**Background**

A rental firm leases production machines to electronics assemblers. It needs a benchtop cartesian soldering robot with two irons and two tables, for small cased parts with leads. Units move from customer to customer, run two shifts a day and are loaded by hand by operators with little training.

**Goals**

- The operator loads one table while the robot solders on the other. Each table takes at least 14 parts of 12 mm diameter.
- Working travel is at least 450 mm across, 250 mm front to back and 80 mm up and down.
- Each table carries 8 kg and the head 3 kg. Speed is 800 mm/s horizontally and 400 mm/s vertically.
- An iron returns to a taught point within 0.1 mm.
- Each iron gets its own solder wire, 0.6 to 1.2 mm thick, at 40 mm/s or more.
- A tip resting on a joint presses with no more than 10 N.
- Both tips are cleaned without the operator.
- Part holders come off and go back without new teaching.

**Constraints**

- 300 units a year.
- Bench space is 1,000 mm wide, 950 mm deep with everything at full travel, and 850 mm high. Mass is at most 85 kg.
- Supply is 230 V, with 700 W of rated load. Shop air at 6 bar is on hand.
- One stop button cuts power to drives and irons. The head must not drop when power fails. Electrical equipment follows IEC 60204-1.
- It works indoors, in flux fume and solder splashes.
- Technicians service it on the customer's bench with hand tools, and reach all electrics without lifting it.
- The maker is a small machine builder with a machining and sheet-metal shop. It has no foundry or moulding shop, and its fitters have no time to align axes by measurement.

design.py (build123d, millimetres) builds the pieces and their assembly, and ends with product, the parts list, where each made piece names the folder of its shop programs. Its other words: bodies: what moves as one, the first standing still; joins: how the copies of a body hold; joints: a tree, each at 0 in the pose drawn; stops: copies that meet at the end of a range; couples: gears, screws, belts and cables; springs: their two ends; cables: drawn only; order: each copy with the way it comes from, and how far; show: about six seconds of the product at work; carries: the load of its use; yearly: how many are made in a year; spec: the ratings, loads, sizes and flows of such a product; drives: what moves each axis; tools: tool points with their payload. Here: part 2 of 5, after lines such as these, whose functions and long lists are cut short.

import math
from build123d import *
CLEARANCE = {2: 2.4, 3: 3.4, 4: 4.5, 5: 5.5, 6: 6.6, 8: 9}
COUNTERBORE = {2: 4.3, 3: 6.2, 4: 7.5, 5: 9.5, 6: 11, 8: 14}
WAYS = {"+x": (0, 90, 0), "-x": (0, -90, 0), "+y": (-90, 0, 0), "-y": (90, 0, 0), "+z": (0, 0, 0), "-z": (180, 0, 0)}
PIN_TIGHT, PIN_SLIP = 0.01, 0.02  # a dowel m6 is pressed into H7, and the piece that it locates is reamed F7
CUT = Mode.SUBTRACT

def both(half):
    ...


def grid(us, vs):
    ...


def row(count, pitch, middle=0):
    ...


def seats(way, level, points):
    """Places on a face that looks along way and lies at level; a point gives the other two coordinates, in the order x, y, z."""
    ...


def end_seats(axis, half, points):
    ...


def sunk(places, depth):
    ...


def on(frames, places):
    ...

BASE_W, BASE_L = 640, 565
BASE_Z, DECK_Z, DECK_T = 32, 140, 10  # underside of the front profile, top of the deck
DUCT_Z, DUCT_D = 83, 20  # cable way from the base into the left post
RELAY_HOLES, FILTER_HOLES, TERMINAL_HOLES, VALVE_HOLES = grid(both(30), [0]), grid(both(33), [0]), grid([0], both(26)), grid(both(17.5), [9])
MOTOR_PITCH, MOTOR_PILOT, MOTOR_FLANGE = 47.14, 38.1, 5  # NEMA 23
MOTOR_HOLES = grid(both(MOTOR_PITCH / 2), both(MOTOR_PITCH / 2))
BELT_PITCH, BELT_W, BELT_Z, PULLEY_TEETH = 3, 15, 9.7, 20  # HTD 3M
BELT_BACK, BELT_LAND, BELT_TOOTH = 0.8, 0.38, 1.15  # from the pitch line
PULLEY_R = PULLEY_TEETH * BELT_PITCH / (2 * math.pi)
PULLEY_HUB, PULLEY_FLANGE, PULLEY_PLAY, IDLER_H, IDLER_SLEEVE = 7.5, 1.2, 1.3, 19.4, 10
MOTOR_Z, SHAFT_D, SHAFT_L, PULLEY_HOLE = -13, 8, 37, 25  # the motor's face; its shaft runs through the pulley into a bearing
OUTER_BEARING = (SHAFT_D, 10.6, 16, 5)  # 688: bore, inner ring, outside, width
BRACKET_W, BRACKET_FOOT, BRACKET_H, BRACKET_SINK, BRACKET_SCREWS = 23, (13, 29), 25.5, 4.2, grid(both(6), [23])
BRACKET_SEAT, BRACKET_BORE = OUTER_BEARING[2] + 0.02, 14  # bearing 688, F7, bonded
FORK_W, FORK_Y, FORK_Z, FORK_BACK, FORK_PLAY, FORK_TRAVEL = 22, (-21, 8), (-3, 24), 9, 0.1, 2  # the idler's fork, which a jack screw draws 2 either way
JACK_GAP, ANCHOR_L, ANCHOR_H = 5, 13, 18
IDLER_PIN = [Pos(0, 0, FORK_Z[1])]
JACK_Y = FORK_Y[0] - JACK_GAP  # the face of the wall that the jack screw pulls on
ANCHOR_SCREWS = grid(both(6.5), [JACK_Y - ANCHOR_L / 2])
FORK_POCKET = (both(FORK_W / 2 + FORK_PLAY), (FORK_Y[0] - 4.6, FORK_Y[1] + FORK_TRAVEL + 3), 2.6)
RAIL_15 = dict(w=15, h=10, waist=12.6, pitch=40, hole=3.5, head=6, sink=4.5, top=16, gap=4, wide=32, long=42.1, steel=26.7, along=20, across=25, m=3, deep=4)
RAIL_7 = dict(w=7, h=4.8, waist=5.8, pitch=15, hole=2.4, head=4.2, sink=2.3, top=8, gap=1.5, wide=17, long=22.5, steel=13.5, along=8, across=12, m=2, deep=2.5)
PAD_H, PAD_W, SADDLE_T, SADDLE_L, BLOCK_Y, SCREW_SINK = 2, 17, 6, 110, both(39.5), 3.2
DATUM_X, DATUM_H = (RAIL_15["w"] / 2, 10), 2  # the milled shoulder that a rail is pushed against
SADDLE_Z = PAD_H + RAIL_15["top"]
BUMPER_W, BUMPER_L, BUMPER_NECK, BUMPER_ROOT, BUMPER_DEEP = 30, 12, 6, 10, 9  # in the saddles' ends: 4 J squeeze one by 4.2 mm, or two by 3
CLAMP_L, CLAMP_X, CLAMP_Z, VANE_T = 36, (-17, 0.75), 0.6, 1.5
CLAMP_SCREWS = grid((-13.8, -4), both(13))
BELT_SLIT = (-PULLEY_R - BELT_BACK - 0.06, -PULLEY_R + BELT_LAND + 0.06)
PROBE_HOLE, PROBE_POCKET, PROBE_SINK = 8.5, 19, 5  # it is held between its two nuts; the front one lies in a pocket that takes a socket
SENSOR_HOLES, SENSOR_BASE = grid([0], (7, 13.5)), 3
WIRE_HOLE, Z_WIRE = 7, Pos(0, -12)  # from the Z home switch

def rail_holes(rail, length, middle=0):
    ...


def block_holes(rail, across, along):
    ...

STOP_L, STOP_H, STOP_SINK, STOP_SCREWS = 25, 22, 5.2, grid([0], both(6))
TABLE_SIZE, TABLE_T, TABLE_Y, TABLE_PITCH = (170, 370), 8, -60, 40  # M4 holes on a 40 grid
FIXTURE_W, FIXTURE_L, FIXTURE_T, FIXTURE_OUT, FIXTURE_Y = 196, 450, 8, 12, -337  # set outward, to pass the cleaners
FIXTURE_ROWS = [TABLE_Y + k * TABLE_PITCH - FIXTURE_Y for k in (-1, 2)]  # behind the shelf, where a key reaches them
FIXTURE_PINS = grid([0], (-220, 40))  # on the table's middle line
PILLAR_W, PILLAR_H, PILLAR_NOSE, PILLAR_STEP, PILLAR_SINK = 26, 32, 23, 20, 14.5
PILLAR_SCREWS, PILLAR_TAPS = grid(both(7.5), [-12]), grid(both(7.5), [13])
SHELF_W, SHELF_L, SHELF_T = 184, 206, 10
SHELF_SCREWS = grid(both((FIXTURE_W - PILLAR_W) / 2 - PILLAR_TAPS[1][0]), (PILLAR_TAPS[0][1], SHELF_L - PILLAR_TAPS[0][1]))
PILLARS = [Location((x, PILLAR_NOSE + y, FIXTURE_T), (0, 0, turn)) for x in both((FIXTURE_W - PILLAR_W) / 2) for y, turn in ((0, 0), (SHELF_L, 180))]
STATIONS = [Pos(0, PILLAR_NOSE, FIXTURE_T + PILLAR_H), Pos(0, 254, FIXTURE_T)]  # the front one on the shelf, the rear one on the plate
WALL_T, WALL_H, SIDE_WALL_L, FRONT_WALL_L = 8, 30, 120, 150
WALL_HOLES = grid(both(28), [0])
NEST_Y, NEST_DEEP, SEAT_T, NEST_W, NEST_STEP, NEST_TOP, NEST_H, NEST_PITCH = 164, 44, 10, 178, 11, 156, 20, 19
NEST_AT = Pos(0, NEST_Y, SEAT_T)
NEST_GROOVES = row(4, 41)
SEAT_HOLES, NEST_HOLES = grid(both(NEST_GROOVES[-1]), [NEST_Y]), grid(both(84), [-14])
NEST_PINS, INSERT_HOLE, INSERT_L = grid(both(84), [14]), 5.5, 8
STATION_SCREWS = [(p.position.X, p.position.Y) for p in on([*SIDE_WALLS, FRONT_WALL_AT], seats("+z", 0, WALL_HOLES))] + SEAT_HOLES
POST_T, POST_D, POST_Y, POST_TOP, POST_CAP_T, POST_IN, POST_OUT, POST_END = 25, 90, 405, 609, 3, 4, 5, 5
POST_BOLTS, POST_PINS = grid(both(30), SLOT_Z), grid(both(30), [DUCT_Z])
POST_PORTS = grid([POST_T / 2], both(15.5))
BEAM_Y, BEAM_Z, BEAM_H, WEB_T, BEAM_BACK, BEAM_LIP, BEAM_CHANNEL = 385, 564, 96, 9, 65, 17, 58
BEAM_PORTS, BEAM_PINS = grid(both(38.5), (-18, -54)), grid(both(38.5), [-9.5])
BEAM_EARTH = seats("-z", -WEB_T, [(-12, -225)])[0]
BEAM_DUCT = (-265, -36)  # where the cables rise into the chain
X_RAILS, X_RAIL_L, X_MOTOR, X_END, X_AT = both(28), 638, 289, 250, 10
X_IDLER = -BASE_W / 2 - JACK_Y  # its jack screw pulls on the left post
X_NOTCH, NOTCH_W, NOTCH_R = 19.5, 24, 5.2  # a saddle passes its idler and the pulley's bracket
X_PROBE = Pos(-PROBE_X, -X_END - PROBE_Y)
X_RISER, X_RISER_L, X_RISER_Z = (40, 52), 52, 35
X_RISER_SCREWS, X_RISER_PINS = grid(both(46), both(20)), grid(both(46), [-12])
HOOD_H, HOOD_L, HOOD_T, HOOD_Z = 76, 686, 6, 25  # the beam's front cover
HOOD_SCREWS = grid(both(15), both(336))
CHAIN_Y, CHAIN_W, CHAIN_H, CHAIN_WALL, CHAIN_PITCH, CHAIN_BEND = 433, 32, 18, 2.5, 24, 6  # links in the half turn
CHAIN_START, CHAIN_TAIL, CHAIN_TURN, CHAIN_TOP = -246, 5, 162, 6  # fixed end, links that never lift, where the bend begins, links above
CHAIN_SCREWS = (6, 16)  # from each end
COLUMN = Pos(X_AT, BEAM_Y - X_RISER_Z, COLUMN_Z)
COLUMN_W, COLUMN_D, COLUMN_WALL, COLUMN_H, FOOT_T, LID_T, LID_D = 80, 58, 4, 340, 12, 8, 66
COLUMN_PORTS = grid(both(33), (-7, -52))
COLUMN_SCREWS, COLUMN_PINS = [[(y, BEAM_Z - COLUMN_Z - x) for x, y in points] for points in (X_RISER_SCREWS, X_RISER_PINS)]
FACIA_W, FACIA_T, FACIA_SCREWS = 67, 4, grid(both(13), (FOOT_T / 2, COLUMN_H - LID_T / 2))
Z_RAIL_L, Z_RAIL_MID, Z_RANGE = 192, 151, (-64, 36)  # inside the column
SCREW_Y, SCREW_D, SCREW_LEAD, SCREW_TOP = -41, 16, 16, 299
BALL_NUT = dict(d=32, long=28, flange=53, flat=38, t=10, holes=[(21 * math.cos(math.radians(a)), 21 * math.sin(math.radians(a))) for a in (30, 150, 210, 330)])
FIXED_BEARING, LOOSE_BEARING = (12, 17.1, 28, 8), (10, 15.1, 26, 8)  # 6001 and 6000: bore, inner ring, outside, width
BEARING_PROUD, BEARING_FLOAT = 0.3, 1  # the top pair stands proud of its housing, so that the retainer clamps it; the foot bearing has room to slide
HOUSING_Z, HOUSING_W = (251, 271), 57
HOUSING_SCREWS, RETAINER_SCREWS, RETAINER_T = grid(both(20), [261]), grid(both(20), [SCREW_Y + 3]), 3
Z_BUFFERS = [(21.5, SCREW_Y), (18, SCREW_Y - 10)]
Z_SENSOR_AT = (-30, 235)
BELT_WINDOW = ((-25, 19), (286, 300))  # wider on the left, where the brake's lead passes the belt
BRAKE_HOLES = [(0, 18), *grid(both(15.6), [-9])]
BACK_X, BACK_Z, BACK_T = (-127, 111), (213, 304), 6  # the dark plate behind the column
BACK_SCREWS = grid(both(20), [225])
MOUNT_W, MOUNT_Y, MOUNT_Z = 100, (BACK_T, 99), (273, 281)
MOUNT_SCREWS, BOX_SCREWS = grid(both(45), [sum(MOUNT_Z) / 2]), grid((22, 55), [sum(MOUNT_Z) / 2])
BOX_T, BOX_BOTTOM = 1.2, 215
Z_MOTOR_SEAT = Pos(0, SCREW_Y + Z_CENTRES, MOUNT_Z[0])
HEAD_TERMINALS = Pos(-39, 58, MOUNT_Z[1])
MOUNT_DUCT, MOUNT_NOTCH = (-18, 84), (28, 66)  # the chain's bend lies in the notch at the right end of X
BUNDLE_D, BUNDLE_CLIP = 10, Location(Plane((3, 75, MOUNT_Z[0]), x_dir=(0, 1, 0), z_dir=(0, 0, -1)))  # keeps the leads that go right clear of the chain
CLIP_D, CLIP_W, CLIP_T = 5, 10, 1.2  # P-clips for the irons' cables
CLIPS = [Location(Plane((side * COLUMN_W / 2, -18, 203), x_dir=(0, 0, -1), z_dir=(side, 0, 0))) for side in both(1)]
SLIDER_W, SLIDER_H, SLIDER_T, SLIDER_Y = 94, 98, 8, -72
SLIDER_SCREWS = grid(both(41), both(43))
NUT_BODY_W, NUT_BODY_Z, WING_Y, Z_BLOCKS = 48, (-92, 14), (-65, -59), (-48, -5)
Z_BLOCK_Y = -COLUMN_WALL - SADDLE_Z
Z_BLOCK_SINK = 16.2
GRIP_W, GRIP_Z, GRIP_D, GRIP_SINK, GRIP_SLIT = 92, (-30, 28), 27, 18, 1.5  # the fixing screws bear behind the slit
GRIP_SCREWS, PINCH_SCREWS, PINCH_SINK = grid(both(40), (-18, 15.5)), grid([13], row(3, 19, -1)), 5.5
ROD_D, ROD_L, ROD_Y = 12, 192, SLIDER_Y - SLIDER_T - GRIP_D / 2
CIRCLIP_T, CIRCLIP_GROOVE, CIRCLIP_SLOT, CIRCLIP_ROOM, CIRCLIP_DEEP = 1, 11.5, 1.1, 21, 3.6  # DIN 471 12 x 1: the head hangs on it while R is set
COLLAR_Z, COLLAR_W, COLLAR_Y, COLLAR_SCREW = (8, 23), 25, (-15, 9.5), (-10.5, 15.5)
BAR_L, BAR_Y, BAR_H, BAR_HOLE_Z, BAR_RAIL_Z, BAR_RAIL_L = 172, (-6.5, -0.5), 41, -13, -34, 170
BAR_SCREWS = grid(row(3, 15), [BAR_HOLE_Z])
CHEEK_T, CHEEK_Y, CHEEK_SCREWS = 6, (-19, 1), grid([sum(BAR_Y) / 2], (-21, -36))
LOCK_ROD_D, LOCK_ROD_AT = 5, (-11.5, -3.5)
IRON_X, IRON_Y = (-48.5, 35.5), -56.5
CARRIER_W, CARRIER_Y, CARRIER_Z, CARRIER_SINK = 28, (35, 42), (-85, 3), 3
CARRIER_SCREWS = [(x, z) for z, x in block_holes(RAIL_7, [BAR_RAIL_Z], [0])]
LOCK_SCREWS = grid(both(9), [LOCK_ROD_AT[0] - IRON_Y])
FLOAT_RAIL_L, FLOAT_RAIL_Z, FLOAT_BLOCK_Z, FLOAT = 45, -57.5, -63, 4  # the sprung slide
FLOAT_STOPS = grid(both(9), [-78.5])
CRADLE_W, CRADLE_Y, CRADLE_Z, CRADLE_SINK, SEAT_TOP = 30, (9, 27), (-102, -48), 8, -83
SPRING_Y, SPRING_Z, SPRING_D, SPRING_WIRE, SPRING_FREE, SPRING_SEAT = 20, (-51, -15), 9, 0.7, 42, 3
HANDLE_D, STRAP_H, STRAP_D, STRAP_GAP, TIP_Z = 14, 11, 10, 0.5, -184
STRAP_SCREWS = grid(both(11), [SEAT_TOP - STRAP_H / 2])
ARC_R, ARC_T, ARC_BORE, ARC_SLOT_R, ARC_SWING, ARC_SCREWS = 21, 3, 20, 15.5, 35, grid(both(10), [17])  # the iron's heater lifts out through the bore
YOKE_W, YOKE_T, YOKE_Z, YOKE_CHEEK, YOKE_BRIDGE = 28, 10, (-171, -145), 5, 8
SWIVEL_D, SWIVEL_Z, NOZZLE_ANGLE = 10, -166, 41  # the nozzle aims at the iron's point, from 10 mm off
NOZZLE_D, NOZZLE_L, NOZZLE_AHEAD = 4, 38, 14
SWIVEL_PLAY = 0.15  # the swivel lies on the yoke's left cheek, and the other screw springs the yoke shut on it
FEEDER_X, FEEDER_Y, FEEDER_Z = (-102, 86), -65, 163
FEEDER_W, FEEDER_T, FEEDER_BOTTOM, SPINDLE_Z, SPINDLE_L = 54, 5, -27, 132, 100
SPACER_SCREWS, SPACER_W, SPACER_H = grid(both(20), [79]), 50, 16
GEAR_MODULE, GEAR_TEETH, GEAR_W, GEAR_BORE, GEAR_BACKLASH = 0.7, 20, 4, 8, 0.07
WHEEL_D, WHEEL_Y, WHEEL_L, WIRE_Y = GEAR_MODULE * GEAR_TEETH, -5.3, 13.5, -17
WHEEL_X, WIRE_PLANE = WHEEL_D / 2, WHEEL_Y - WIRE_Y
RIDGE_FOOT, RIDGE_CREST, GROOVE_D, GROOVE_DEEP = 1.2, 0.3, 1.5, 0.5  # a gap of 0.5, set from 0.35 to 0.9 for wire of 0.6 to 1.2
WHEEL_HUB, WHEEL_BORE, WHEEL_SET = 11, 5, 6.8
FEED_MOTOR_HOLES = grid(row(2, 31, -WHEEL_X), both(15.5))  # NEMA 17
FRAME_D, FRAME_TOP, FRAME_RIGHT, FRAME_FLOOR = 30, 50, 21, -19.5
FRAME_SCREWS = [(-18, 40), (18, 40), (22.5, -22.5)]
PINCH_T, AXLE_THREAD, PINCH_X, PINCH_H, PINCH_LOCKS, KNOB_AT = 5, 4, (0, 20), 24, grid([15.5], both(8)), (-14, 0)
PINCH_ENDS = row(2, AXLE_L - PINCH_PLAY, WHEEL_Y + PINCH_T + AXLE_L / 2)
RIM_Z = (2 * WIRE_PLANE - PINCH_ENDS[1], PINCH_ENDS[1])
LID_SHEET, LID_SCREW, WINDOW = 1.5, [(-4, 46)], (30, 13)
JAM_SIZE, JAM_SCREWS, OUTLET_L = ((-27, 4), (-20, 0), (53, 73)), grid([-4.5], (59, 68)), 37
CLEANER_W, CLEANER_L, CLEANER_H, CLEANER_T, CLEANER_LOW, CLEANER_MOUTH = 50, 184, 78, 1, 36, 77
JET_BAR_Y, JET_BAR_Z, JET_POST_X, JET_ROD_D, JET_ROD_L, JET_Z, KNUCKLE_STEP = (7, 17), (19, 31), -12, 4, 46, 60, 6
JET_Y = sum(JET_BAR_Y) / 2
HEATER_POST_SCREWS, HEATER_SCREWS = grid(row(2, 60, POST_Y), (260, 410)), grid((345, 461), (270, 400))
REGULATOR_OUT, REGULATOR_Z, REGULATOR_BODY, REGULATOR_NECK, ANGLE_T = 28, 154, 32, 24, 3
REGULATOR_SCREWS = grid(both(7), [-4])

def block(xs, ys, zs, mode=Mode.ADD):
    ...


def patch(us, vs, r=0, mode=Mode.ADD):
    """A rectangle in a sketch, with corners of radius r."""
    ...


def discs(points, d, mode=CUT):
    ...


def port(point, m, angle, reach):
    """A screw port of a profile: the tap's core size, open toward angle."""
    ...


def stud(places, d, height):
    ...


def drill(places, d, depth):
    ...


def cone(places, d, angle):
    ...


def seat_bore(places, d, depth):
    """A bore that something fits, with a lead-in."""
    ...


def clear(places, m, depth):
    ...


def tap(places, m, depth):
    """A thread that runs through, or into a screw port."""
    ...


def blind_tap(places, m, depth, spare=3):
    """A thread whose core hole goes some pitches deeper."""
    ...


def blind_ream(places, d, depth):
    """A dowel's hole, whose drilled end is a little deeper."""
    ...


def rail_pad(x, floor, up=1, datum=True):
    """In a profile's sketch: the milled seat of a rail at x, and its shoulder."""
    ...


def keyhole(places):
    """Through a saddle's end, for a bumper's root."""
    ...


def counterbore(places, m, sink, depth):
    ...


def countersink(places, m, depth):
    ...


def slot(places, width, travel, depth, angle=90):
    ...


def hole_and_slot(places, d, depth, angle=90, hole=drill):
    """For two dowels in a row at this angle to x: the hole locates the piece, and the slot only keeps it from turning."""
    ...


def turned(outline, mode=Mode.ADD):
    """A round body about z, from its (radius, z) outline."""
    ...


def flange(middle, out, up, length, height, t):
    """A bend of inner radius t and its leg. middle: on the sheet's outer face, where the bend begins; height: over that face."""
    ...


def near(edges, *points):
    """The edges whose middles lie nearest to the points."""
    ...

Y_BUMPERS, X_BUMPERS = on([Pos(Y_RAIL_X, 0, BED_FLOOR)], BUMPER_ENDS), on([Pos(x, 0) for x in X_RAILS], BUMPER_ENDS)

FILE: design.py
def make_belt_clamp():  # both ends of the belt are pressed into its toothed slit from above, and the saddle then shuts it
    floor = BELT_Z - BELT_W / 2 - 0.1
    with BuildPart() as clamp:
        block(CLAMP_X, both(CLAMP_L / 2), (CLAMP_Z, SADDLE_Z))
        top = seats("+z", SADDLE_Z, grid([-PULLEY_R + BELT_LAND + 0.15], row(12, BELT_PITCH)))
        drill(top, 2.3, SADDLE_Z - floor)
        block(BELT_SLIT, both(CLAMP_L), (floor, SADDLE_Z), CUT)
        blind_tap(seats("+z", SADDLE_Z, CLAMP_SCREWS), 3, 6.5)
    return clamp.part


def make_pulley_bracket():  # carries the far end of the motor's shaft; it finds its place on the shaft and is then screwed down
    with BuildPart() as bracket:
        with BuildSketch(Plane.XY.offset(IDLER_H)):
            Circle(BRACKET_W / 2)
            patch(both(BRACKET_W / 2), (0, BRACKET_FOOT[1]))
        extrude(amount=BRACKET_H - IDLER_H)
        block(both(BRACKET_W / 2), BRACKET_FOOT, (0, IDLER_H))
        seat_bore(seats("-z", IDLER_H, [(0, 0)]), BRACKET_SEAT, OUTER_BEARING[3])
        drill([Pos(0, 0, BRACKET_H)], BRACKET_BORE, BRACKET_H)
        counterbore(seats("+z", BRACKET_H, BRACKET_SCREWS), 4, BRACKET_SINK, BRACKET_H)
    return bracket.part


def make_idler_fork():  # holds both ends of the idler's pin, and is drawn in line with the belt
    with BuildPart() as fork:
        block(both(FORK_W / 2), FORK_Y, FORK_Z)
        block(both(FORK_W), (FORK_Y[0] + FORK_BACK, FORK_Y[1]), (0, IDLER_H + FORK_PLAY), CUT)
        drill(IDLER_PIN, 5, FORK_Z[1] - FORK_Z[0])
        tap(seats("-y", FORK_Y[0], [(0, BELT_Z)]), 5, FORK_BACK)
    return fork.part


def make_belt_anchor():
    with BuildPart() as anchor:
        block(both(FORK_W / 2), (JACK_Y - ANCHOR_L, JACK_Y), (0, ANCHOR_H))
        clear(seats("+y", JACK_Y, [(0, BELT_Z)]), 5, ANCHOR_L)
        clear(seats("+z", ANCHOR_H, ANCHOR_SCREWS), 4, ANCHOR_H)
    return anchor.part


def make_motor_spacer():
    with BuildPart() as spacer:
        with BuildSketch(Plane.XY.offset(MOTOR_Z)):
            RectangleRounded(56, 56, 3)
            discs(MOTOR_HOLES, CLEARANCE[5])
        extrude(amount=-WEB_T - MOTOR_Z)
        stud([Pos(0, 0, -WEB_T)], PULLEY_HOLE - 0.05, 3)
        drill(seats("-z", MOTOR_Z, [(0, 0)]), MOTOR_PILOT + 0.1, 2)
        drill([Location()], 12, -MOTOR_Z)
    return spacer.part


def make_end_stop():
    with BuildPart() as stop:
        block(both(BUMPER_W / 2), both(STOP_L / 2), (0, STOP_H))
        counterbore(seats("+z", STOP_H, STOP_SCREWS), 5, STOP_SINK, STOP_H)
    return stop.part


def make_bumper():  # 90 Shore A; its root is 0.3 larger than the keyhole
    with BuildPart() as bumper:
        with BuildSketch():
            patch(both(BUMPER_W / 2), (0, BUMPER_L), 1)
            patch(both(BUMPER_NECK / 2), (-BUMPER_DEEP, 1))
            discs([(0, -BUMPER_DEEP)], BUMPER_ROOT + 0.3, Mode.ADD)
        extrude(amount=SADDLE_T)
    return bumper.part


# ================================================================ fixtures
FIXTURE_PIN_PAIRS = [grid([out], [y - FIXTURE_Y for x, y in FIXTURE_PINS[::-1]]) for out in both(FIXTURE_OUT)]  # one for each table; the slot lies under the shelf


def make_fixture_plate():
    with BuildPart() as plate:
        with BuildSketch():
            patch(both(FIXTURE_W / 2), (0, FIXTURE_L), 1)
        extrude(amount=FIXTURE_T)
        slot(seats("+z", FIXTURE_T, grid(both(TABLE_PITCH), FIXTURE_ROWS)), CLEARANCE[4], 2 * (TABLE_PITCH / 2 - FIXTURE_OUT), FIXTURE_T, 0)
        tap(on(PILLARS, seats("+z", 0, PILLAR_SCREWS)), 4, FIXTURE_T)
        for pins in FIXTURE_PIN_PAIRS:
            hole_and_slot(seats("+z", FIXTURE_T, pins), 5, FIXTURE_T)
        countersink(on(STATIONS[1:], seats("-z", -FIXTURE_T, STATION_SCREWS)), 4, FIXTURE_T)
    return plate.part


def make_fixture_pillar():
    with BuildPart() as pillar:
        block(both(PILLAR_W / 2), (-PILLAR_NOSE, PILLAR_STEP), (0, PILLAR_H - SHELF_T))
        block(both(PILLAR_W / 2), (-PILLAR_NOSE, 0), (0, PILLAR_H))
        counterbore(seats("+z", PILLAR_H, PILLAR_SCREWS), 4, PILLAR_SINK, PILLAR_H)
        blind_tap(seats("+z", PILLAR_H - SHELF_T, PILLAR_TAPS), 4, 12)
    return pillar.part


def make_fixture_shelf():
    with BuildPart() as shelf:
        block(both(SHELF_W / 2), (0, SHELF_L), (-SHELF_T, 0))
        drill(seats("+z", 0, grid(row(3, 33), [112])), 8.5, SHELF_T)
        clear(seats("+z", 0, SHELF_SCREWS), 4, SHELF_T)
        countersink(seats("-z", -SHELF_T, STATION_SCREWS), 4, SHELF_T)
    return shelf.part


def fixture_wall(length):
    with BuildPart() as wall:
        block(both(length / 2), both(WALL_T / 2), (0, WALL_H))
        blind_tap(seats("-z", 0, WALL_HOLES), 4, 11.5)
    return wall.part


def make_side_wall():
    return fixture_wall(SIDE_WALL_L)


def make_front_wall():
    return fixture_wall(FRONT_WALL_L)


def make_nest_seat():
    with BuildPart() as seat:
        block(both(SHELF_W / 2), row(2, NEST_DEEP, NEST_Y), (0, SEAT_T))
        tap(seats("+z", SEAT_T, SEAT_HOLES) + on([NEST_AT], seats("+z", 0, NEST_HOLES[:1])), 4, SEAT_T)
        drill(on([NEST_AT], seats("+z", 0, NEST_HOLES[1:])), INSERT_HOLE, SEAT_T)
        drill(on([NEST_AT], seats("+z", 0, NEST_PINS)), 4, SEAT_T)
    return seat.part


def make_nest_bar():
    nests = grid(row(8, NEST_PITCH), [0])
    with BuildPart() as bar:
        block(both(NEST_W / 2), both(NEST_DEEP / 2), (0, NEST_STEP))
        block(both(NEST_TOP / 2), both(NEST_DEEP / 2), (0, NEST_H))
        slot(seats("+z", NEST_H, nests), 5, 26, 2)  # for the workpiece's leads
        drill(seats("+z", NEST_H, nests), 12, 6)
        for x in NEST_GROOVES:
            block(row(2, 4.5, x), both(NEST_DEEP / 2), (0, 2), CUT)
        clear(seats("+z", NEST_STEP, NEST_HOLES), 4, NEST_STEP)
        hole_and_slot(seats("-z", 0, NEST_PINS), 4, 6, 0, blind_ream)
    return bar.part


# ================================================================ gantry
BEAM_SCREWS, BEAM_PIN_HOLES, X_JACK = [[(BEAM_Y - z - POST_Y, BEAM_Z - x) for x, z in points] for points in (BEAM_PORTS, BEAM_PINS, [(0, BELT_Z)])]  # from a post's middle


def post_blank():
    """The right post, with the holes that both posts have; x runs outward from its inner face."""
    with BuildPart() as post:
        with BuildSketch(Plane.XY.offset(BASE_Z)):
            patch((0, POST_T), both(POST_D / 2), 1.5)
            for ys in ((POST_END - POST_D / 2, -17), both(14), (17, POST_D / 2 - POST_END)):
                patch((POST_IN, POST_T - POST_OUT), ys, 1, CUT)
            discs(POST_PORTS, 7.5, Mode.ADD)
            for point in POST_PORTS:
                port(point, 3, math.copysign(90, point[1]), 4)
            for y in both(22):
                patch((0, 0.8), row(2, 1.6, y), mode=CUT)
        extrude(amount=POST_TOP - BASE_Z)
        tap(seats("+z", POST_TOP, POST_PORTS), 3, 9)
        for m, points in ((8, POST_BOLTS), (6, BEAM_SCREWS)):  # the heads pass the outer wall and bear on the inner one
            drill(seats("+x", POST_T, points), COUNTERBORE[m], POST_OUT)
            clear(seats("-x", 0, points), m, POST_IN)
        drill(seats("-x", 0, POST_PINS), 6 + PIN_SLIP, POST_IN)
        drill(seats("-x", 0, BEAM_PIN_HOLES), 5 + PIN_SLIP, POST_IN)
        tap(seats("-y", -POST_D / 2, [(y - BASE_W / 2, BEAM_Z + x) for x, y in HOOD_SCREWS if y > 0]), 4, POST_END)
    return post.part


def make_right_post():
    with BuildPart() as post:
        add(post_blank())
        tap(seats("+x", POST_T, [(y, REGULATOR_Z + z) for y, z in REGULATOR_SCREWS]), 4, POST_OUT)
    return post.part


def make_left_post():
    with BuildPart() as post:
        add(post_blank())
        mirror(about=Plane.YZ, mode=Mode.REPLACE)
        tap(seats("-x", -POST_T, [(y - POST_Y, z) for y, z in HEATER_POST_SCREWS]), 4, POST_OUT)
        drill(seats("+x", 0, [(0, DUCT_Z), (0, BEAM_Z)]), DUCT_D, POST_IN)
        drill(seats("-x", -POST_T, X_JACK), COUNTERBORE[5], POST_OUT)  # the X belt is tightened from outside
        clear(seats("+x", 0, X_JACK), 5, POST_IN)
    return post.part


def make_post_cap():
    with BuildPart() as cap:
        with BuildSketch():
            RectangleRounded(POST_T, POST_D, 1.5)
        extrude(amount=POST_CAP_T)
        countersink(seats("+z", POST_CAP_T, [(0, y) for x, y in POST_PORTS]), 3, POST_CAP_T)
    return cap.part


TAIL_SCREWS = grid([CHAIN_START + x for x in CHAIN_SCREWS], [CHAIN_Y])


def make_beam():
    edge, half = BEAM_H / 2, BASE_W / 2
    with BuildPart() as beam:
        with BuildSketch(Plane.XZ):
            patch(both(edge), (-BEAM_BACK, BEAM_LIP), 1)
            patch(both(edge - 3), (0, BEAM_LIP + 2), 1, CUT)
            patch(both(BEAM_CHANNEL / 2), (-BEAM_BACK - 2, -WEB_T), 0.6, CUT)
            for x in X_RAILS:
                rail_pad(x, 0, datum=x < 0)  # the lower rail is set from the upper one by the saddle
            for x, z in BEAM_PORTS:
                port((x, z), 6, 180 * (x > 0), 10)
            for x in both(BEAM_PORTS[-1][0]):
                patch(row(2, 11, x), (-48, -24), 2, CUT)
        extrude(amount=half, both=True)
        tap(seats("+y", half, BEAM_PORTS) + seats("-y", -half, BEAM_PORTS), 6, 18)
        blind_tap(seats("+z", PAD_H, grid(X_RAILS, rail_holes(RAIL_15, X_RAIL_L))), 3, 6)
        blind_ream(end_seats("y", half, BEAM_PINS), 5, 11)
        drill([Pos(0, X_MOTOR)], PULLEY_HOLE, WEB_T)
        tap(on([Pos(0, X_MOTOR)], seats("+z", PAD_H, MOTOR_HOLES)), 5, WEB_T + PAD_H)
        tap(on([Pos(0, X_MOTOR)], seats("+z", 0, BRACKET_SCREWS)) + [BEAM_EARTH], 4, WEB_T)
        drill([X_PROBE], PROBE_POCKET, PROBE_SINK)
        drill([X_PROBE], PROBE_HOLE, WEB_T)
        with BuildSketch(Pos(0, X_IDLER)):  # guides the idler's fork
            patch(FORK_POCKET[0], (JACK_Y - 5, FORK_POCKET[1][1]), FORK_POCKET[2])
        extrude(amount=FORK_Z[0], mode=CUT)
        drill(seats("-x", -edge, [BEAM_DUCT]), DUCT_D, edge - BEAM_CHANNEL / 2)
        tap(seats("-x", -edge, [(x, BEAM_Y - y) for x, y in TAIL_SCREWS]), 3, 4)
    return beam.part


def make_beam_cover():
    with BuildPart() as cover:
        with BuildSketch(Plane.XZ):
            with BuildLine():
                Polyline((HOOD_H / 2, HOOD_Z + 3), (HOOD_H / 2, HOOD_Z), (0, HOOD_Z), (0, HOOD_Z + HOOD_T), (20, HOOD_Z + HOOD_T))
                TangentArc((20, HOOD_Z + HOOD_T), (HOOD_H / 2, HOOD_Z + 3), tangent=(1, 0))
            make_face()
            patch((26.5, 28), (HOOD_Z + 4.6, HOOD_Z + HOOD_T), mode=CUT)
            patch((0, BRACKET_W / 2 + 1), (HOOD_Z, BRACKET_H + 1), mode=CUT)  # over the pulley's bracket
            mirror(about=Plane.YZ)
        extrude(amount=HOOD_L / 2, both=True)
        clear(seats("+z", HOOD_Z + HOOD_T, HOOD_SCREWS), 4, HOOD_T)
    return cover.part


X_BLOCK_SCREWS = seats("+z", SADDLE_Z + SADDLE_T, block_holes(RAIL_15, X_RAILS, BLOCK_Y))
X_CLAMP_SCREWS = on([Rot(0, 0, 180)], seats("+z", SADDLE_Z + SADDLE_T, CLAMP_SCREWS))


def make_x_saddle():  # its risers pass above and below the beam's cover
    with BuildPart() as saddle:
        with BuildSketch(Plane.XY.offset(SADDLE_Z)):
            RectangleRounded(2 * X_RISER[1], SADDLE_L, 3)
            for end in both(1):
                patch(both(NOTCH_W / 2), (end * X_NOTCH, end * SADDLE_L), NOTCH_R, CUT)
        extrude(amount=SADDLE_T)
        for side in both(1):
            block([side * x for x in X_RISER], both(X_RISER_L / 2), (SADDLE_Z, X_RISER_Z))
        keyhole(X_BUMPERS)
        blind_ream(seats("+z", X_RISER_Z, X_RISER_PINS), 4, 7)
        counterbore(X_BLOCK_SCREWS + X_CLAMP_SCREWS, 3, SCREW_SINK, SADDLE_T)
        tap(seats("+z", X_RISER_Z, X_RISER_SCREWS), 5, X_RISER_Z - SADDLE_Z)
    return saddle.part


# ================================================================ Z column
Z_SENSOR = Location(Plane((COLUMN_W / 2 - COLUMN_WALL, *Z_SENSOR_AT), x_dir=(0, -1, 0), z_dir=(-1, 0, 0)))


def clip_screw(d):
    """From a P-clip's loop to its screw."""
    return d / 2 + 8


def make_z_housing():
    ends = (FOOT_T, COLUMN_H - LID_T)
    with BuildPart() as housing:
        with BuildSketch(Plane.XY.offset(FOOT_T)):
            patch(both(COLUMN_W / 2), (-COLUMN_D, 0), 1.5)
            patch(both(COLUMN_W / 2 - COLUMN_WALL), (-COLUMN_D - 2, -COLUMN_WALL), mode=CUT)
            rail_pad(0, -COLUMN_WALL, -1)
            discs(COLUMN_PORTS, 8.4, Mode.ADD)
            for x, y in COLUMN_PORTS:
                port((x, y), 4, 180 * (x > 0), 5)
        extrude(amount=ends[1] - ends[0])
        tap(seats("-z", ends[0], COLUMN_PORTS) + seats("+z", ends[1], COLUMN_PORTS), 4, 12)
        tap(seats("+y", 0, grid([0], rail_holes(RAIL_15, Z_RAIL_L, Z_RAIL_MID))), 3, COLUMN_WALL + PAD_H)
        clear(seats("+y", 0, COLUMN_SCREWS + HOUSING_SCREWS), 5, COLUMN_WALL)
        tap(seats("+y", 0, BACK_SCREWS), 4, COLUMN_WALL)
        drill(seats("+y", 0, COLUMN_PINS), 4 + PIN_SLIP, COLUMN_WALL)
        tap(on([Z_SENSOR], seats("+z", 0, SENSOR_HOLES)), 3, COLUMN_WALL)
        tap(on(CLIPS, [Pos(clip_screw(CLIP_D), 0)]), 4, COLUMN_WALL)
        drill([Z_SENSOR * Z_WIRE], WIRE_HOLE, COLUMN_WALL)
        drill(on([Z_SENSOR], seats("+z", COLUMN_W - COLUMN_WALL, SENSOR_HOLES)), 4.5, COLUMN_WALL)  # for the driver
        with BuildSketch(Plane.XZ):
            patch(*BELT_WINDOW, 4.5)
        extrude(amount=COLUMN_WALL + PAD_H + DATUM_H, mode=CUT)
    return housing.part


def column_end(zs):
    with BuildPart() as end:
        with BuildSketch(Plane.XY.offset(zs[0])):
            patch(both(COLUMN_W / 2), (-LID_D, 0), 1.5)
        extrude(amount=zs[1] - zs[0])
        blind_tap(seats("-y", -LID_D, [p for p in FACIA_SCREWS if zs[0] < p[1] < zs[1]]), 3, 7)
    return end.part


def make_z_lid():
    with BuildPart() as lid:
        add(column_end((COLUMN_H - LID_T, COLUMN_H)))
        counterbore(seats("+z", COLUMN_H, COLUMN_PORTS), 4, 4.2, LID_T)
        counterbore(on([Pos(0, SCREW_Y)], seats("+z", COLUMN_H, BRAKE_HOLES)), 3, SCREW_SINK, LID_T)
    return lid.part


def make_z_foot():
    with BuildPart() as foot:
        add(column_end((0, FOOT_T)))
        counterbore(seats("-z", 0, COLUMN_PORTS), 4, 8.2, FOOT_T)
        seat_bore([Pos(0, SCREW_Y, FOOT_T)], LOOSE_BEARING[2], LOOSE_BEARING[3] + BEARING_FLOAT)  # bearing 6000, H7
        drill([Pos(0, SCREW_Y, FOOT_T)], 21, FOOT_T)
        tap(seats("+z", FOOT_T, Z_BUFFERS[:1]), 4, FOOT_T)
    return foot.part


def make_z_cover():
    with BuildPart() as cover:
        with BuildSketch():
            patch(both(FACIA_W / 2), (-LID_D - FACIA_T, -LID_D), 1)
        extrude(amount=COLUMN_H)
        countersink(seats("-y", -LID_D - FACIA_T, FACIA_SCREWS), 3, FACIA_T)
    return cover.part


def make_bearing_housing():
    face = HOUSING_Z[1] - BEARING_PROUD
    top = Pos(0, SCREW_Y, face)
    with BuildPart() as housing:
        with BuildSketch(Plane.XY.offset(HOUSING_Z[0])):
            patch(both(HOUSING_W / 2), (-COLUMN_D, -COLUMN_WALL), 2)
            patch(both(14), (-COLUMN_WALL - PAD_H - 3, 10), 4.5, CUT)
        extrude(amount=face - HOUSING_Z[0])
        seat_bore([top], FIXED_BEARING[2], 2 * FIXED_BEARING[3] - BEARING_PROUD)  # two bearings 6001, H7
        drill([top], 23, face - HOUSING_Z[0])
        blind_tap(seats("+y", -COLUMN_WALL, HOUSING_SCREWS), 5, 12)
        blind_tap(seats("+z", face, RETAINER_SCREWS), 3, 7)
        blind_tap(seats("-z", HOUSING_Z[0], Z_BUFFERS[1:]), 4, 7)
    return housing.part


def make_bearing_retainer():
    with BuildPart() as plate:
        with BuildSketch(Plane.XY.offset(HOUSING_Z[1])):
            patch(both(25), (SCREW_Y - 16, SCREW_Y + 18), 4)
            discs([(0, SCREW_Y)], 23.5)
            discs(RETAINER_SCREWS, CLEARANCE[3])
        extrude(amount=RETAINER_T)
    return plate.part


BACK_SPACER_SCREWS = [(at + x, FEEDER_Z + z) for at in FEEDER_X for x, z in SPACER_SCREWS]


def make_back_plate():
    with BuildPart() as plate:
        with BuildSketch(Plane.XZ):
            patch(BACK_X, BACK_Z, 2)
            patch(*BELT_WINDOW, 4.5, CUT)
            discs(BACK_SPACER_SCREWS, CLEARANCE[4])
        extrude(amount=-BACK_T)
        countersink(seats("+y", BACK_T, HOUSING_SCREWS), 5, BACK_T)
        countersink(seats("+y", BACK_T, BACK_SCREWS), 4, BACK_T)
        countersink(seats("-y", 0, MOUNT_SCREWS), 4, BACK_T)
    return plate.part


LOOP_END = CHAIN_TURN - CHAIN_TOP * CHAIN_PITCH
LOOP_SCREWS = grid([LOOP_END - X_AT + x for x in CHAIN_SCREWS], [CHAIN_Y - COLUMN.position.Y])


def make_motor_mount():  # slotted, to tighten the belt
    t = MOUNT_Z[1] - MOUNT_Z[0]
    with BuildPart() as mount:
        block(both(MOUNT_W / 2), MOUNT_Y, MOUNT_Z)
        with BuildSketch(Plane.XY.offset(MOUNT_Z[0])):
            patch((MOUNT_NOTCH[0], MOUNT_W), (MOUNT_NOTCH[1], 2 * MOUNT_Y[1]), 2.2)
        extrude(amount=t, mode=CUT)
        tap([BUNDLE_CLIP * Pos(clip_screw(BUNDLE_D), 0)], 4, t)
        slot(sunk([Z_MOTOR_SEAT], -t), MOTOR_PILOT + 0.2, 3, t)
        slot(on([Z_MOTOR_SEAT], seats("+z", t, MOTOR_HOLES)), CLEARANCE[4], 3, t)
        drill(seats("+z", MOUNT_Z[1], [MOUNT_DUCT]), DUCT_D, t)
        tap(seats("+z", MOUNT_Z[1], LOOP_SCREWS) + on([HEAD_TERMINALS], seats("+z", 0, TERMINAL_HOLES)), 3, t)
        blind_tap(seats("-y", MOUNT_Y[0], MOUNT_SCREWS), 4, 8)
        blind_tap(seats("+x", MOUNT_W / 2, BOX_SCREWS) + seats("-x", -MOUNT_W / 2, BOX_SCREWS), 3, 6)
    return mount.part


def make_motor_box():
    x, rear, top = MOUNT_W / 2 - BOX_T, MOUNT_Y[1] + 1 - BOX_T, BACK_Z[1]
    height, front = top - BOX_BOTTOM, BACK_T + 0.5
    with BuildPart() as box:
        block(both(x), (front, rear), (top - BOX_T, top))
        for side, end in ((-1, rear - 2), (1, 62)):  # the chain enters behind the right wall
            flange((side * x, (front + end) / 2, top), (side, 0, 0), (0, 0, -1), end - front, height, BOX_T)
        flange((0, rear, top), (0, 1, 0), (0, 0, -1), 2 * x - 4, height, BOX_T)
        clear(seats("+x", x + 2 * BOX_T, BOX_SCREWS) + seats("-x", -x - 2 * BOX_T, BOX_SCREWS), 3, BOX_T)
    return box.part


Z_BLOCK_SCREWS = seats("-y", WING_Y[0], block_holes(RAIL_15, [0], Z_BLOCKS))
NUT_SEAT = Pos(0, SCREW_Y, NUT_BODY_Z[0])


def make_z_saddle():
    with BuildPart() as saddle:
        block(both(NUT_BODY_W / 2), (WING_Y[0], Z_BLOCK_Y), NUT_BODY_Z)
        block(both(SLIDER_W / 2), WING_Y, both(SLIDER_H / 2))
        for side in both(1):
            block((side * (FACIA_W / 2 + 1.5), side * SLIDER_W / 2), (SLIDER_Y, WING_Y[0]), both(SLIDER_H / 2))
        block((0, COLUMN_W / 2 - COLUMN_WALL - 7.5), row(2, VANE_T, Z_SENSOR_AT[0]), (0, NUT_BODY_Z[1]))  # vane for the home switch
        seat_bore([NUT_SEAT * Rot(180, 0, 0)], BALL_NUT["d"], BALL_NUT["long"] + 1)  # the ball nut's body, H7
        drill([NUT_SEAT * Rot(180, 0, 0)], SCREW_D + 2, NUT_BODY_Z[1] - NUT_BODY_Z[0])
        blind_tap(on([NUT_SEAT], seats("-z", 0, BALL_NUT["holes"])), 4, 12)
        counterbore(Z_BLOCK_SCREWS, 3, Z_BLOCK_SINK, Z_BLOCK_Y - WING_Y[0])
        tap(seats("-y", SLIDER_Y, SLIDER_SCREWS), 5, WING_Y[1] - SLIDER_Y)
    return saddle.part


# ================================================================ head
GRIP_FRONT = SLIDER_Y - SLIDER_T - GRIP_D


def make_slider_plate():
    with BuildPart() as plate:
        with BuildSketch(Plane.XZ.offset(-SLIDER_Y)):
            RectangleRounded(SLIDER_W, SLIDER_H, 2)
        extrude(amount=SLIDER_T)
        counterbore(seats("-y", SLIDER_Y - SLIDER_T, SLIDER_SCREWS), 5, 5, SLIDER_T)
        tap(seats("-y", SLIDER_Y - SLIDER_T, GRIP_SCREWS), 5, SLIDER_T)
    return plate.part


def make_rod_grip():
    with BuildPart() as grip:
        block(both(GRIP_W / 2), (GRIP_FRONT, GRIP_FRONT + GRIP_D), GRIP_Z)
        seat_bore([Pos(0, ROD_Y, GRIP_Z[1])], CIRCLIP_ROOM, CIRCLIP_DEEP)
        drill([Pos(0, ROD_Y, GRIP_Z[1])], ROD_D, GRIP_Z[1] - GRIP_Z[0])
        counterbore(seats("-y", GRIP_FRONT, GRIP_SCREWS), 5, GRIP_SINK, GRIP_D)
        counterbore(seats("-y", GRIP_FRONT, PINCH_SCREWS), 5, PINCH_SINK, GRIP_D / 2)
        tap(seats("+y", GRIP_FRONT + GRIP_D, PINCH_SCREWS), 5, GRIP_D / 2)
        block((0, GRIP_W / 2), row(2, GRIP_SLIT, ROD_Y), GRIP_Z, CUT)  # the slit runs out at the side, for a saw
        block((20, 22.5), (GRIP_FRONT, GRIP_FRONT + 1.5), GRIP_Z, CUT)
    return grip.part


def round_bar(d, length):
    with BuildPart() as bar:
        Cylinder(d / 2, length, align=(Align.CENTER, Align.CENTER, Align.MIN))
        chamfer(bar.edges().filter_by(GeomType.CIRCLE), 0.3)
    return bar.part


def make_head_rod():
    groove = (ROD_L - CIRCLIP_DEEP, ROD_L - CIRCLIP_DEEP + CIRCLIP_SLOT)
    with BuildPart() as rod:
        add(round_bar(ROD_D, ROD_L))
        turned([(CIRCLIP_GROOVE / 2, groove[0]), (ROD_D, groove[0]), (ROD_D, groove[1]), (CIRCLIP_GROOVE / 2, groove[1])], CUT)
    return rod.part

def make_rod_collar():
    with BuildPart() as collar:
        with BuildSketch(Plane.XZ.offset(-COLLAR_Y[1])) as outline:
            patch(both(COLLAR_W / 2), COLLAR_Z)
            patch(both(21), (-20, 0), 2)
            patch(both(8), (0, COLLAR_Z[0]))
            fillet(near(outline.vertices(), *grid(both(8), (0, COLLAR_Z[0]))), 3.2)
        extrude(amount=COLLAR_Y[1] - BAR_Y[1])
        block(both(COLLAR_W / 2), COLLAR_Y, COLLAR_Z)
        seat_bore([Pos(0, 0, COLLAR_Z[1])], ROD_D, COLLAR_Z[1] - COLLAR_Z[0])
        clear(seats("-x", -COLLAR_W / 2, [COLLAR_SCREW]), 4, COLLAR_W / 2)
        tap(seats("+x", COLLAR_W / 2, [COLLAR_SCREW]), 4, COLLAR_W / 2)
        block(both(GRIP_SLIT / 2), (COLLAR_Y[0], -ROD_D / 4), COLLAR_Z, CUT)
        tap(seats("+y", COLLAR_Y[1], BAR_SCREWS), 4, COLLAR_Y[1] - BAR_Y[1])
    return collar.part


def make_crossbar():
    t = BAR_Y[1] - BAR_Y[0]
    with BuildPart() as bar:
        block(both(BAR_L / 2), BAR_Y, (-BAR_H, 0))
        clear(seats("-y", BAR_Y[0], grid(row(11, 15), [BAR_HOLE_Z])), 4, t)
        tap(seats("-y", BAR_Y[0], grid(rail_holes(RAIL_7, BAR_RAIL_L), [BAR_RAIL_Z])), 2, t)
        blind_tap(seats("+x", BAR_L / 2, CHEEK_SCREWS) + seats("-x", -BAR_L / 2, CHEEK_SCREWS), 3, 5.5)
    return bar.part


def make_crossbar_cheek():
    with BuildPart() as cheek:
        with BuildSketch(Plane.YZ):
            patch(CHEEK_Y, (-BAR_H, 2), 1.5)
            discs([LOCK_ROD_AT], LOCK_ROD_D + 0.1)
        extrude(amount=CHEEK_T / 2, both=True)
        tap(seats("-y", CHEEK_Y[0], [(0, LOCK_ROD_AT[1])]), 3, LOCK_ROD_AT[0] - CHEEK_Y[0])
        for way, side in (("+x", 1), ("-x", -1)):  # sunk from both sides, so that one piece serves both ends
            countersink(seats(way, side * CHEEK_T / 2, CHEEK_SCREWS), 3, CHEEK_T)
    return cheek.part


def make_lock_rod():
    return round_bar(LOCK_ROD_D, BAR_L + 2 * CHEEK_T)


def make_iron_carrier():
    lug, t = SPRING_Z[1] - SPRING_SEAT, CARRIER_Y[1] - CARRIER_Y[0]
    with BuildPart() as carrier:
        block(both(CARRIER_W / 2), CARRIER_Y, CARRIER_Z)
        block(both(CARRIER_W / 2), (CARRIER_Y[0], BAR_Y[0] - IRON_Y - 0.5), (-8, CARRIER_Z[1]))  # rides on the lock rod
        block(both(6.5), (SPRING_Y - 6.5, CARRIER_Y[0]), (lug, lug + 8))  # holds the spring
        drill(seats("-z", lug, [(0, SPRING_Y)]), SPRING_D + 0.6, SPRING_SEAT)
        drill(seats("+x", CARRIER_W / 2, [(LOCK_SCREWS[0][1], LOCK_ROD_AT[1])]), LOCK_ROD_D + 0.2, CARRIER_W)
        tap(seats("+z", CARRIER_Z[1], LOCK_SCREWS), 3, CARRIER_Z[1] - LOCK_ROD_AT[1])
        counterbore(seats("-y", CARRIER_Y[0], CARRIER_SCREWS), 2, CARRIER_SINK, t)
        tap(seats("-y", CARRIER_Y[0], grid([0], rail_holes(RAIL_7, FLOAT_RAIL_L, FLOAT_RAIL_Z))), 2, t)
        slot(seats("-y", CARRIER_Y[0], [(x, z + FLOAT / 2) for x, z in FLOAT_STOPS]), CLEARANCE[4], FLOAT + 4 - CLEARANCE[4], t)
    return carrier.part


CRADLE_SCREWS = seats("-y", CRADLE_Y[0], block_holes(RAIL_7, [0], [FLOAT_BLOCK_Z]))


def make_iron_cradle():
    with BuildPart() as cradle:
        block(both(CRADLE_W / 2), CRADLE_Y, CRADLE_Z)
        block(both(CRADLE_W / 2), (STRAP_GAP, CRADLE_Y[1]), (CRADLE_Z[0], SEAT_TOP))
        drill([Pos(0, 0, SEAT_TOP)], HANDLE_D, SEAT_TOP - CRADLE_Z[0])
        drill([Pos(0, SPRING_Y, CRADLE_Z[1])], SPRING_D + 0.6, SPRING_SEAT)
        counterbore(CRADLE_SCREWS, 2, CRADLE_SINK, CRADLE_Y[1] - CRADLE_Y[0])
        tap(seats("-y", CRADLE_Y[0], FLOAT_STOPS), 4, CRADLE_Y[1] - CRADLE_Y[0])
        blind_tap(seats("-y", STRAP_GAP, STRAP_SCREWS), 3, 7)
        blind_tap(seats("-z", CRADLE_Z[0], ARC_SCREWS), 3, 6.5)
    return cradle.part


def make_iron_strap():
    with BuildPart() as strap:
        with BuildSketch(Plane.XY.offset(SEAT_TOP)):
            patch(both(CRADLE_W / 2), (-STRAP_D, -STRAP_GAP), 1)
            Circle(HANDLE_D / 2, mode=CUT)
        extrude(amount=-STRAP_H)
        counterbore(seats("-y", -STRAP_D, STRAP_SCREWS), 3, 3, STRAP_D)
    return strap.part


def make_nozzle_arc():
    with BuildPart() as arc:
        with BuildSketch(Plane.XY.offset(CRADLE_Z[0])):
            Circle(ARC_R)
            patch(both(CRADLE_W / 2), (0, 23), 2)
            Circle(ARC_BORE / 2, mode=CUT)
            SlotArc(CenterArc((0, 0), ARC_SLOT_R, 270 - ARC_SWING, 2 * ARC_SWING, mode=Mode.PRIVATE), 5.3, mode=CUT)
            discs(ARC_SCREWS, CLEARANCE[3])
        extrude(amount=-ARC_T)
    return arc.part


def make_nozzle_yoke():
    with BuildPart() as yoke:
        with BuildSketch(Plane.XZ.offset(ARC_SLOT_R)):
            patch(both(YOKE_W / 2), YOKE_Z, 1)
            patch(both(YOKE_W / 2 - YOKE_CHEEK), (YOKE_Z[0] - 5, YOKE_Z[1] - YOKE_BRIDGE), 3.2, CUT)
        extrude(amount=YOKE_T / 2, both=True)
        clear([Pos(0, -ARC_SLOT_R, YOKE_Z[1])], 5, YOKE_BRIDGE)
        clear(seats("+x", YOKE_W / 2, [(-ARC_SLOT_R, SWIVEL_Z)]), 3, YOKE_W)
    return yoke.part


SWIVEL_L = YOKE_W - 2 * YOKE_CHEEK - SWIVEL_PLAY


def make_nozzle_swivel():
    with BuildPart() as swivel:
        Cylinder(SWIVEL_D / 2, SWIVEL_L, rotation=WAYS["+x"])
        tap(seats("+x", SWIVEL_L / 2, [(0, 0)]), 3, SWIVEL_L)
        drill([Pos(0, 0, SWIVEL_D / 2)], NOZZLE_D + 0.1, SWIVEL_D)
        tap(seats("-y", -SWIVEL_D / 2, [(0, 0)]), 3, SWIVEL_D / 2)
    return swivel.part


def make_nozzle():  # for solder wire at the irons, and for air in the cleaners
    with BuildPart() as nozzle:
        turned([(0.75, 0), (1.2, 0), (NOZZLE_D / 2, 11), (NOZZLE_D / 2, NOZZLE_L), (1.3, NOZZLE_L), (1.3, 15), (0.75, 14.8)])
    return nozzle.part


def make_float_spring():
    with BuildPart() as spring:
        turned([(SPRING_D / 2 - SPRING_WIRE, 0), (SPRING_D / 2, 0), (SPRING_D / 2, SPRING_Z[1] - SPRING_Z[0]), (SPRING_D / 2 - SPRING_WIRE, SPRING_Z[1] - SPRING_Z[0])])
    return spring.part


# ================================================================ feeders
def make_feeder_spacer():
    with BuildPart() as spacer:
        block(both(SPACER_W / 2), (FEEDER_T, -FEEDER_Y), row(2, SPACER_H, SPACER_SCREWS[0][1]))
        blind_tap(seats("-y", FEEDER_T, SPACER_SCREWS) + seats("+y", -FEEDER_Y, SPACER_SCREWS), 4, 10)
    return spacer.part


def make_feeder_plate():
    with BuildPart() as plate:
        with BuildSketch(Plane.XZ):
            patch(both(FEEDER_W / 2), (FEEDER_BOTTOM, SPINDLE_Z))
            discs([(0, SPINDLE_Z)], FEEDER_W, Mode.ADD)
            discs([(-WHEEL_X, 0)], 22.1)  # NEMA 17 pilot
            discs([(0, SPINDLE_Z)], CLEARANCE[5])
            discs(FEED_MOTOR_HOLES + FRAME_SCREWS, CLEARANCE[3])
        extrude(amount=-FEEDER_T)
        countersink(seats("-y", 0, SPACER_SCREWS), 4, FEEDER_T)
        tap(seats("-y", 0, PINCH_LOCKS + JAM_SCREWS), 3, FEEDER_T)
    return plate.part


def make_feeder_frame():
    with BuildPart() as frame:
        with BuildSketch(Plane.XZ) as outline:
            patch(both(FEEDER_W / 2), (FEEDER_BOTTOM, FRAME_TOP))
            patch((-FEEDER_W, FRAME_RIGHT), (FRAME_FLOOR, 30), 5.2, CUT)
            patch(both(4), (PINCH_H / 2 + 1, 31))  # leads the wire to the wheels
            fillet(near(outline.vertices(), (-4, 30), (4, 30)), 5.2)
        extrude(amount=FRAME_D)
        drill([Pos(0, WIRE_Y, FRAME_TOP)], 4.2, 25)
        cone([Pos(0, WIRE_Y, FRAME_TOP - 25)], 4.2, 140)
        drill([Pos(0, WIRE_Y, FRAME_TOP)], 2.1, FRAME_TOP)
        tap(seats("-z", FEEDER_BOTTOM, [(0, WIRE_Y)]), 6, FRAME_FLOOR - FEEDER_BOTTOM)
        tap(seats("+x", FEEDER_W / 2, [KNOB_AT]), 4, FEEDER_W / 2 - FRAME_RIGHT)
        blind_tap(seats("+y", 0, FRAME_SCREWS), 3, 8)
        blind_tap(seats("-y", -FRAME_D, LID_SCREW), 3, 5.5)
    return frame.part


def make_feeder_cover():
    t, edge, zs = LID_SHEET, LID_SHEET - FEEDER_W / 2 - 1.5, (FEEDER_BOTTOM + 4, FRAME_TOP)
    with BuildPart() as cover:
        with BuildSketch(Plane.XZ.offset(FRAME_D)):
            patch((edge, FEEDER_W / 2), zs)
            SlotOverall(*WINDOW, mode=CUT)
            discs(LID_SCREW, CLEARANCE[3])
        extrude(amount=t)
        flange((edge, -FRAME_D - t, sum(zs) / 2), (-1, 0, 0), (0, 1, 0), zs[1] - zs[0], FRAME_D + t, t)
    return cover.part


def make_pinch_slide():  # set to the wire by the knob, then locked
    with BuildPart() as slide:
        with BuildSketch(Plane.XZ):
            patch(PINCH_X, both(PINCH_H / 2), 1)
        extrude(amount=PINCH_T)
        block((16, PINCH_X[1]), (KNOB_AT[0] - 4, 0), both(4))
        tap(seats("-y", -PINCH_T, [(WHEEL_X, 0)]), 4, PINCH_T)
        slot(seats("-y", -PINCH_T, PINCH_LOCKS), CLEARANCE[3], 1.2, PINCH_T, 0)
    return slide.part


def feed_wheel(rim, start=0):
    """A wheel about z with a seat for its gear; rim is the outline that meets the wire, up to the wheel's far end."""
    seat = GEAR_BORE / 2 + 0.015
    with BuildPart() as wheel:
        turned([(WHEEL_BORE / 2, start), (seat - 0.3, start), (seat, start + 0.3), (seat, GEAR_W), (WHEEL_HUB / 2, GEAR_W), *rim, (WHEEL_BORE / 2, rim[-1][1])])
    return wheel.part


def make_blade_wheel():  # its bevelled, knurled ridge drives the wire and cuts it open to the flux
    hub, foot, crest = WHEEL_HUB / 2, row(2, RIDGE_FOOT, WIRE_PLANE), row(2, RIDGE_CREST, WIRE_PLANE)
    with BuildPart() as wheel:
        add(feed_wheel([(hub, foot[0]), (WHEEL_X, crest[0]), (WHEEL_X, crest[1]), (hub, foot[1]), (hub, WHEEL_L)]))
        tap(seats("+y", hub, [(0, WHEEL_SET)]), 3, hub)
    return wheel.part


def make_pinch_wheel():  # its round groove centres the wire under the ridge
    with BuildPart() as wheel:
        add(feed_wheel([(WHEEL_HUB / 2, RIM_Z[0]), (WHEEL_X, RIM_Z[0]), (WHEEL_X, RIM_Z[1])], PINCH_ENDS[0]))
        with Locations((0, 0, WIRE_PLANE)):
            Torus(WHEEL_X - GROOVE_DEEP + GROOVE_D / 2, GROOVE_D / 2, mode=CUT)
    return wheel.part


def make_feed_gear():
    pitch = GEAR_MODULE * GEAR_TEETH / 2
    base, root, tip = pitch * math.cos(math.radians(20)), pitch - 1.25 * GEAR_MODULE, pitch + GEAR_MODULE

    def flank(r, side):
        lean = math.acos(min(base / r, 1))
        angle = (math.pi * GEAR_MODULE / 2 - GEAR_BACKLASH) / (2 * pitch) + math.tan(math.radians(20)) - math.radians(20) - math.tan(lean) + lean
        return r * math.cos(angle), side * r * math.sin(angle)

    with BuildSketch() as tooth:
        with BuildLine():
            for side in both(1):
                Line(flank(root - 0.2, side), flank(base, side))
                ThreePointArc(flank(base, side), flank(pitch, side), flank(tip, side))
            Line(flank(tip, -1), flank(tip, 1))
            Line(flank(root - 0.2, -1), flank(root - 0.2, 1))
        make_face()
    with BuildPart() as gear:
        with BuildSketch():
            Circle(root)
            with PolarLocations(0, GEAR_TEETH):
                add(tooth.sketch)
            Circle(GEAR_BORE / 2, mode=CUT)
        extrude(amount=GEAR_W)
    return gear.part


SPINDLE_THREAD = (72, SPINDLE_L)


def make_spool_spindle():
    with BuildPart() as spindle:
        turned([(0, 0), (11, 0), (11, 4), (5.5, 4), (5.5, SPINDLE_THREAD[0] - 3), (3, SPINDLE_THREAD[0] - 3), (3, SPINDLE_THREAD[0]), (4, SPINDLE_THREAD[0]), (4, SPINDLE_L - 1), (3, SPINDLE_L), (0, SPINDLE_L)])
        blind_tap([Rot(180, 0, 0)], 5, 10)
    return spindle.part


# ================================================================ tip cleaners
JET_BAR_SCREWS = [(JET_Y, sum(JET_BAR_Z) / 2)]


def cleaner_mouth():
    """What is cut from the cleaner's walls: the open front, the corner under the hood's bend, and the jet bar's hole."""
    t = CLEANER_T
    with BuildSketch(Plane.YZ) as mouth:
        Polygon((0, CLEANER_LOW), (28, CLEANER_LOW), (CLEANER_MOUTH, CLEANER_H), (0, CLEANER_H), align=None)
        Polygon((CLEANER_L, CLEANER_H - 2 * t), (CLEANER_L, CLEANER_H), (CLEANER_L - 2 * t, CLEANER_H), align=None)
        discs(JET_BAR_SCREWS, CLEARANCE[3], Mode.ADD)
    return mouth.sketch
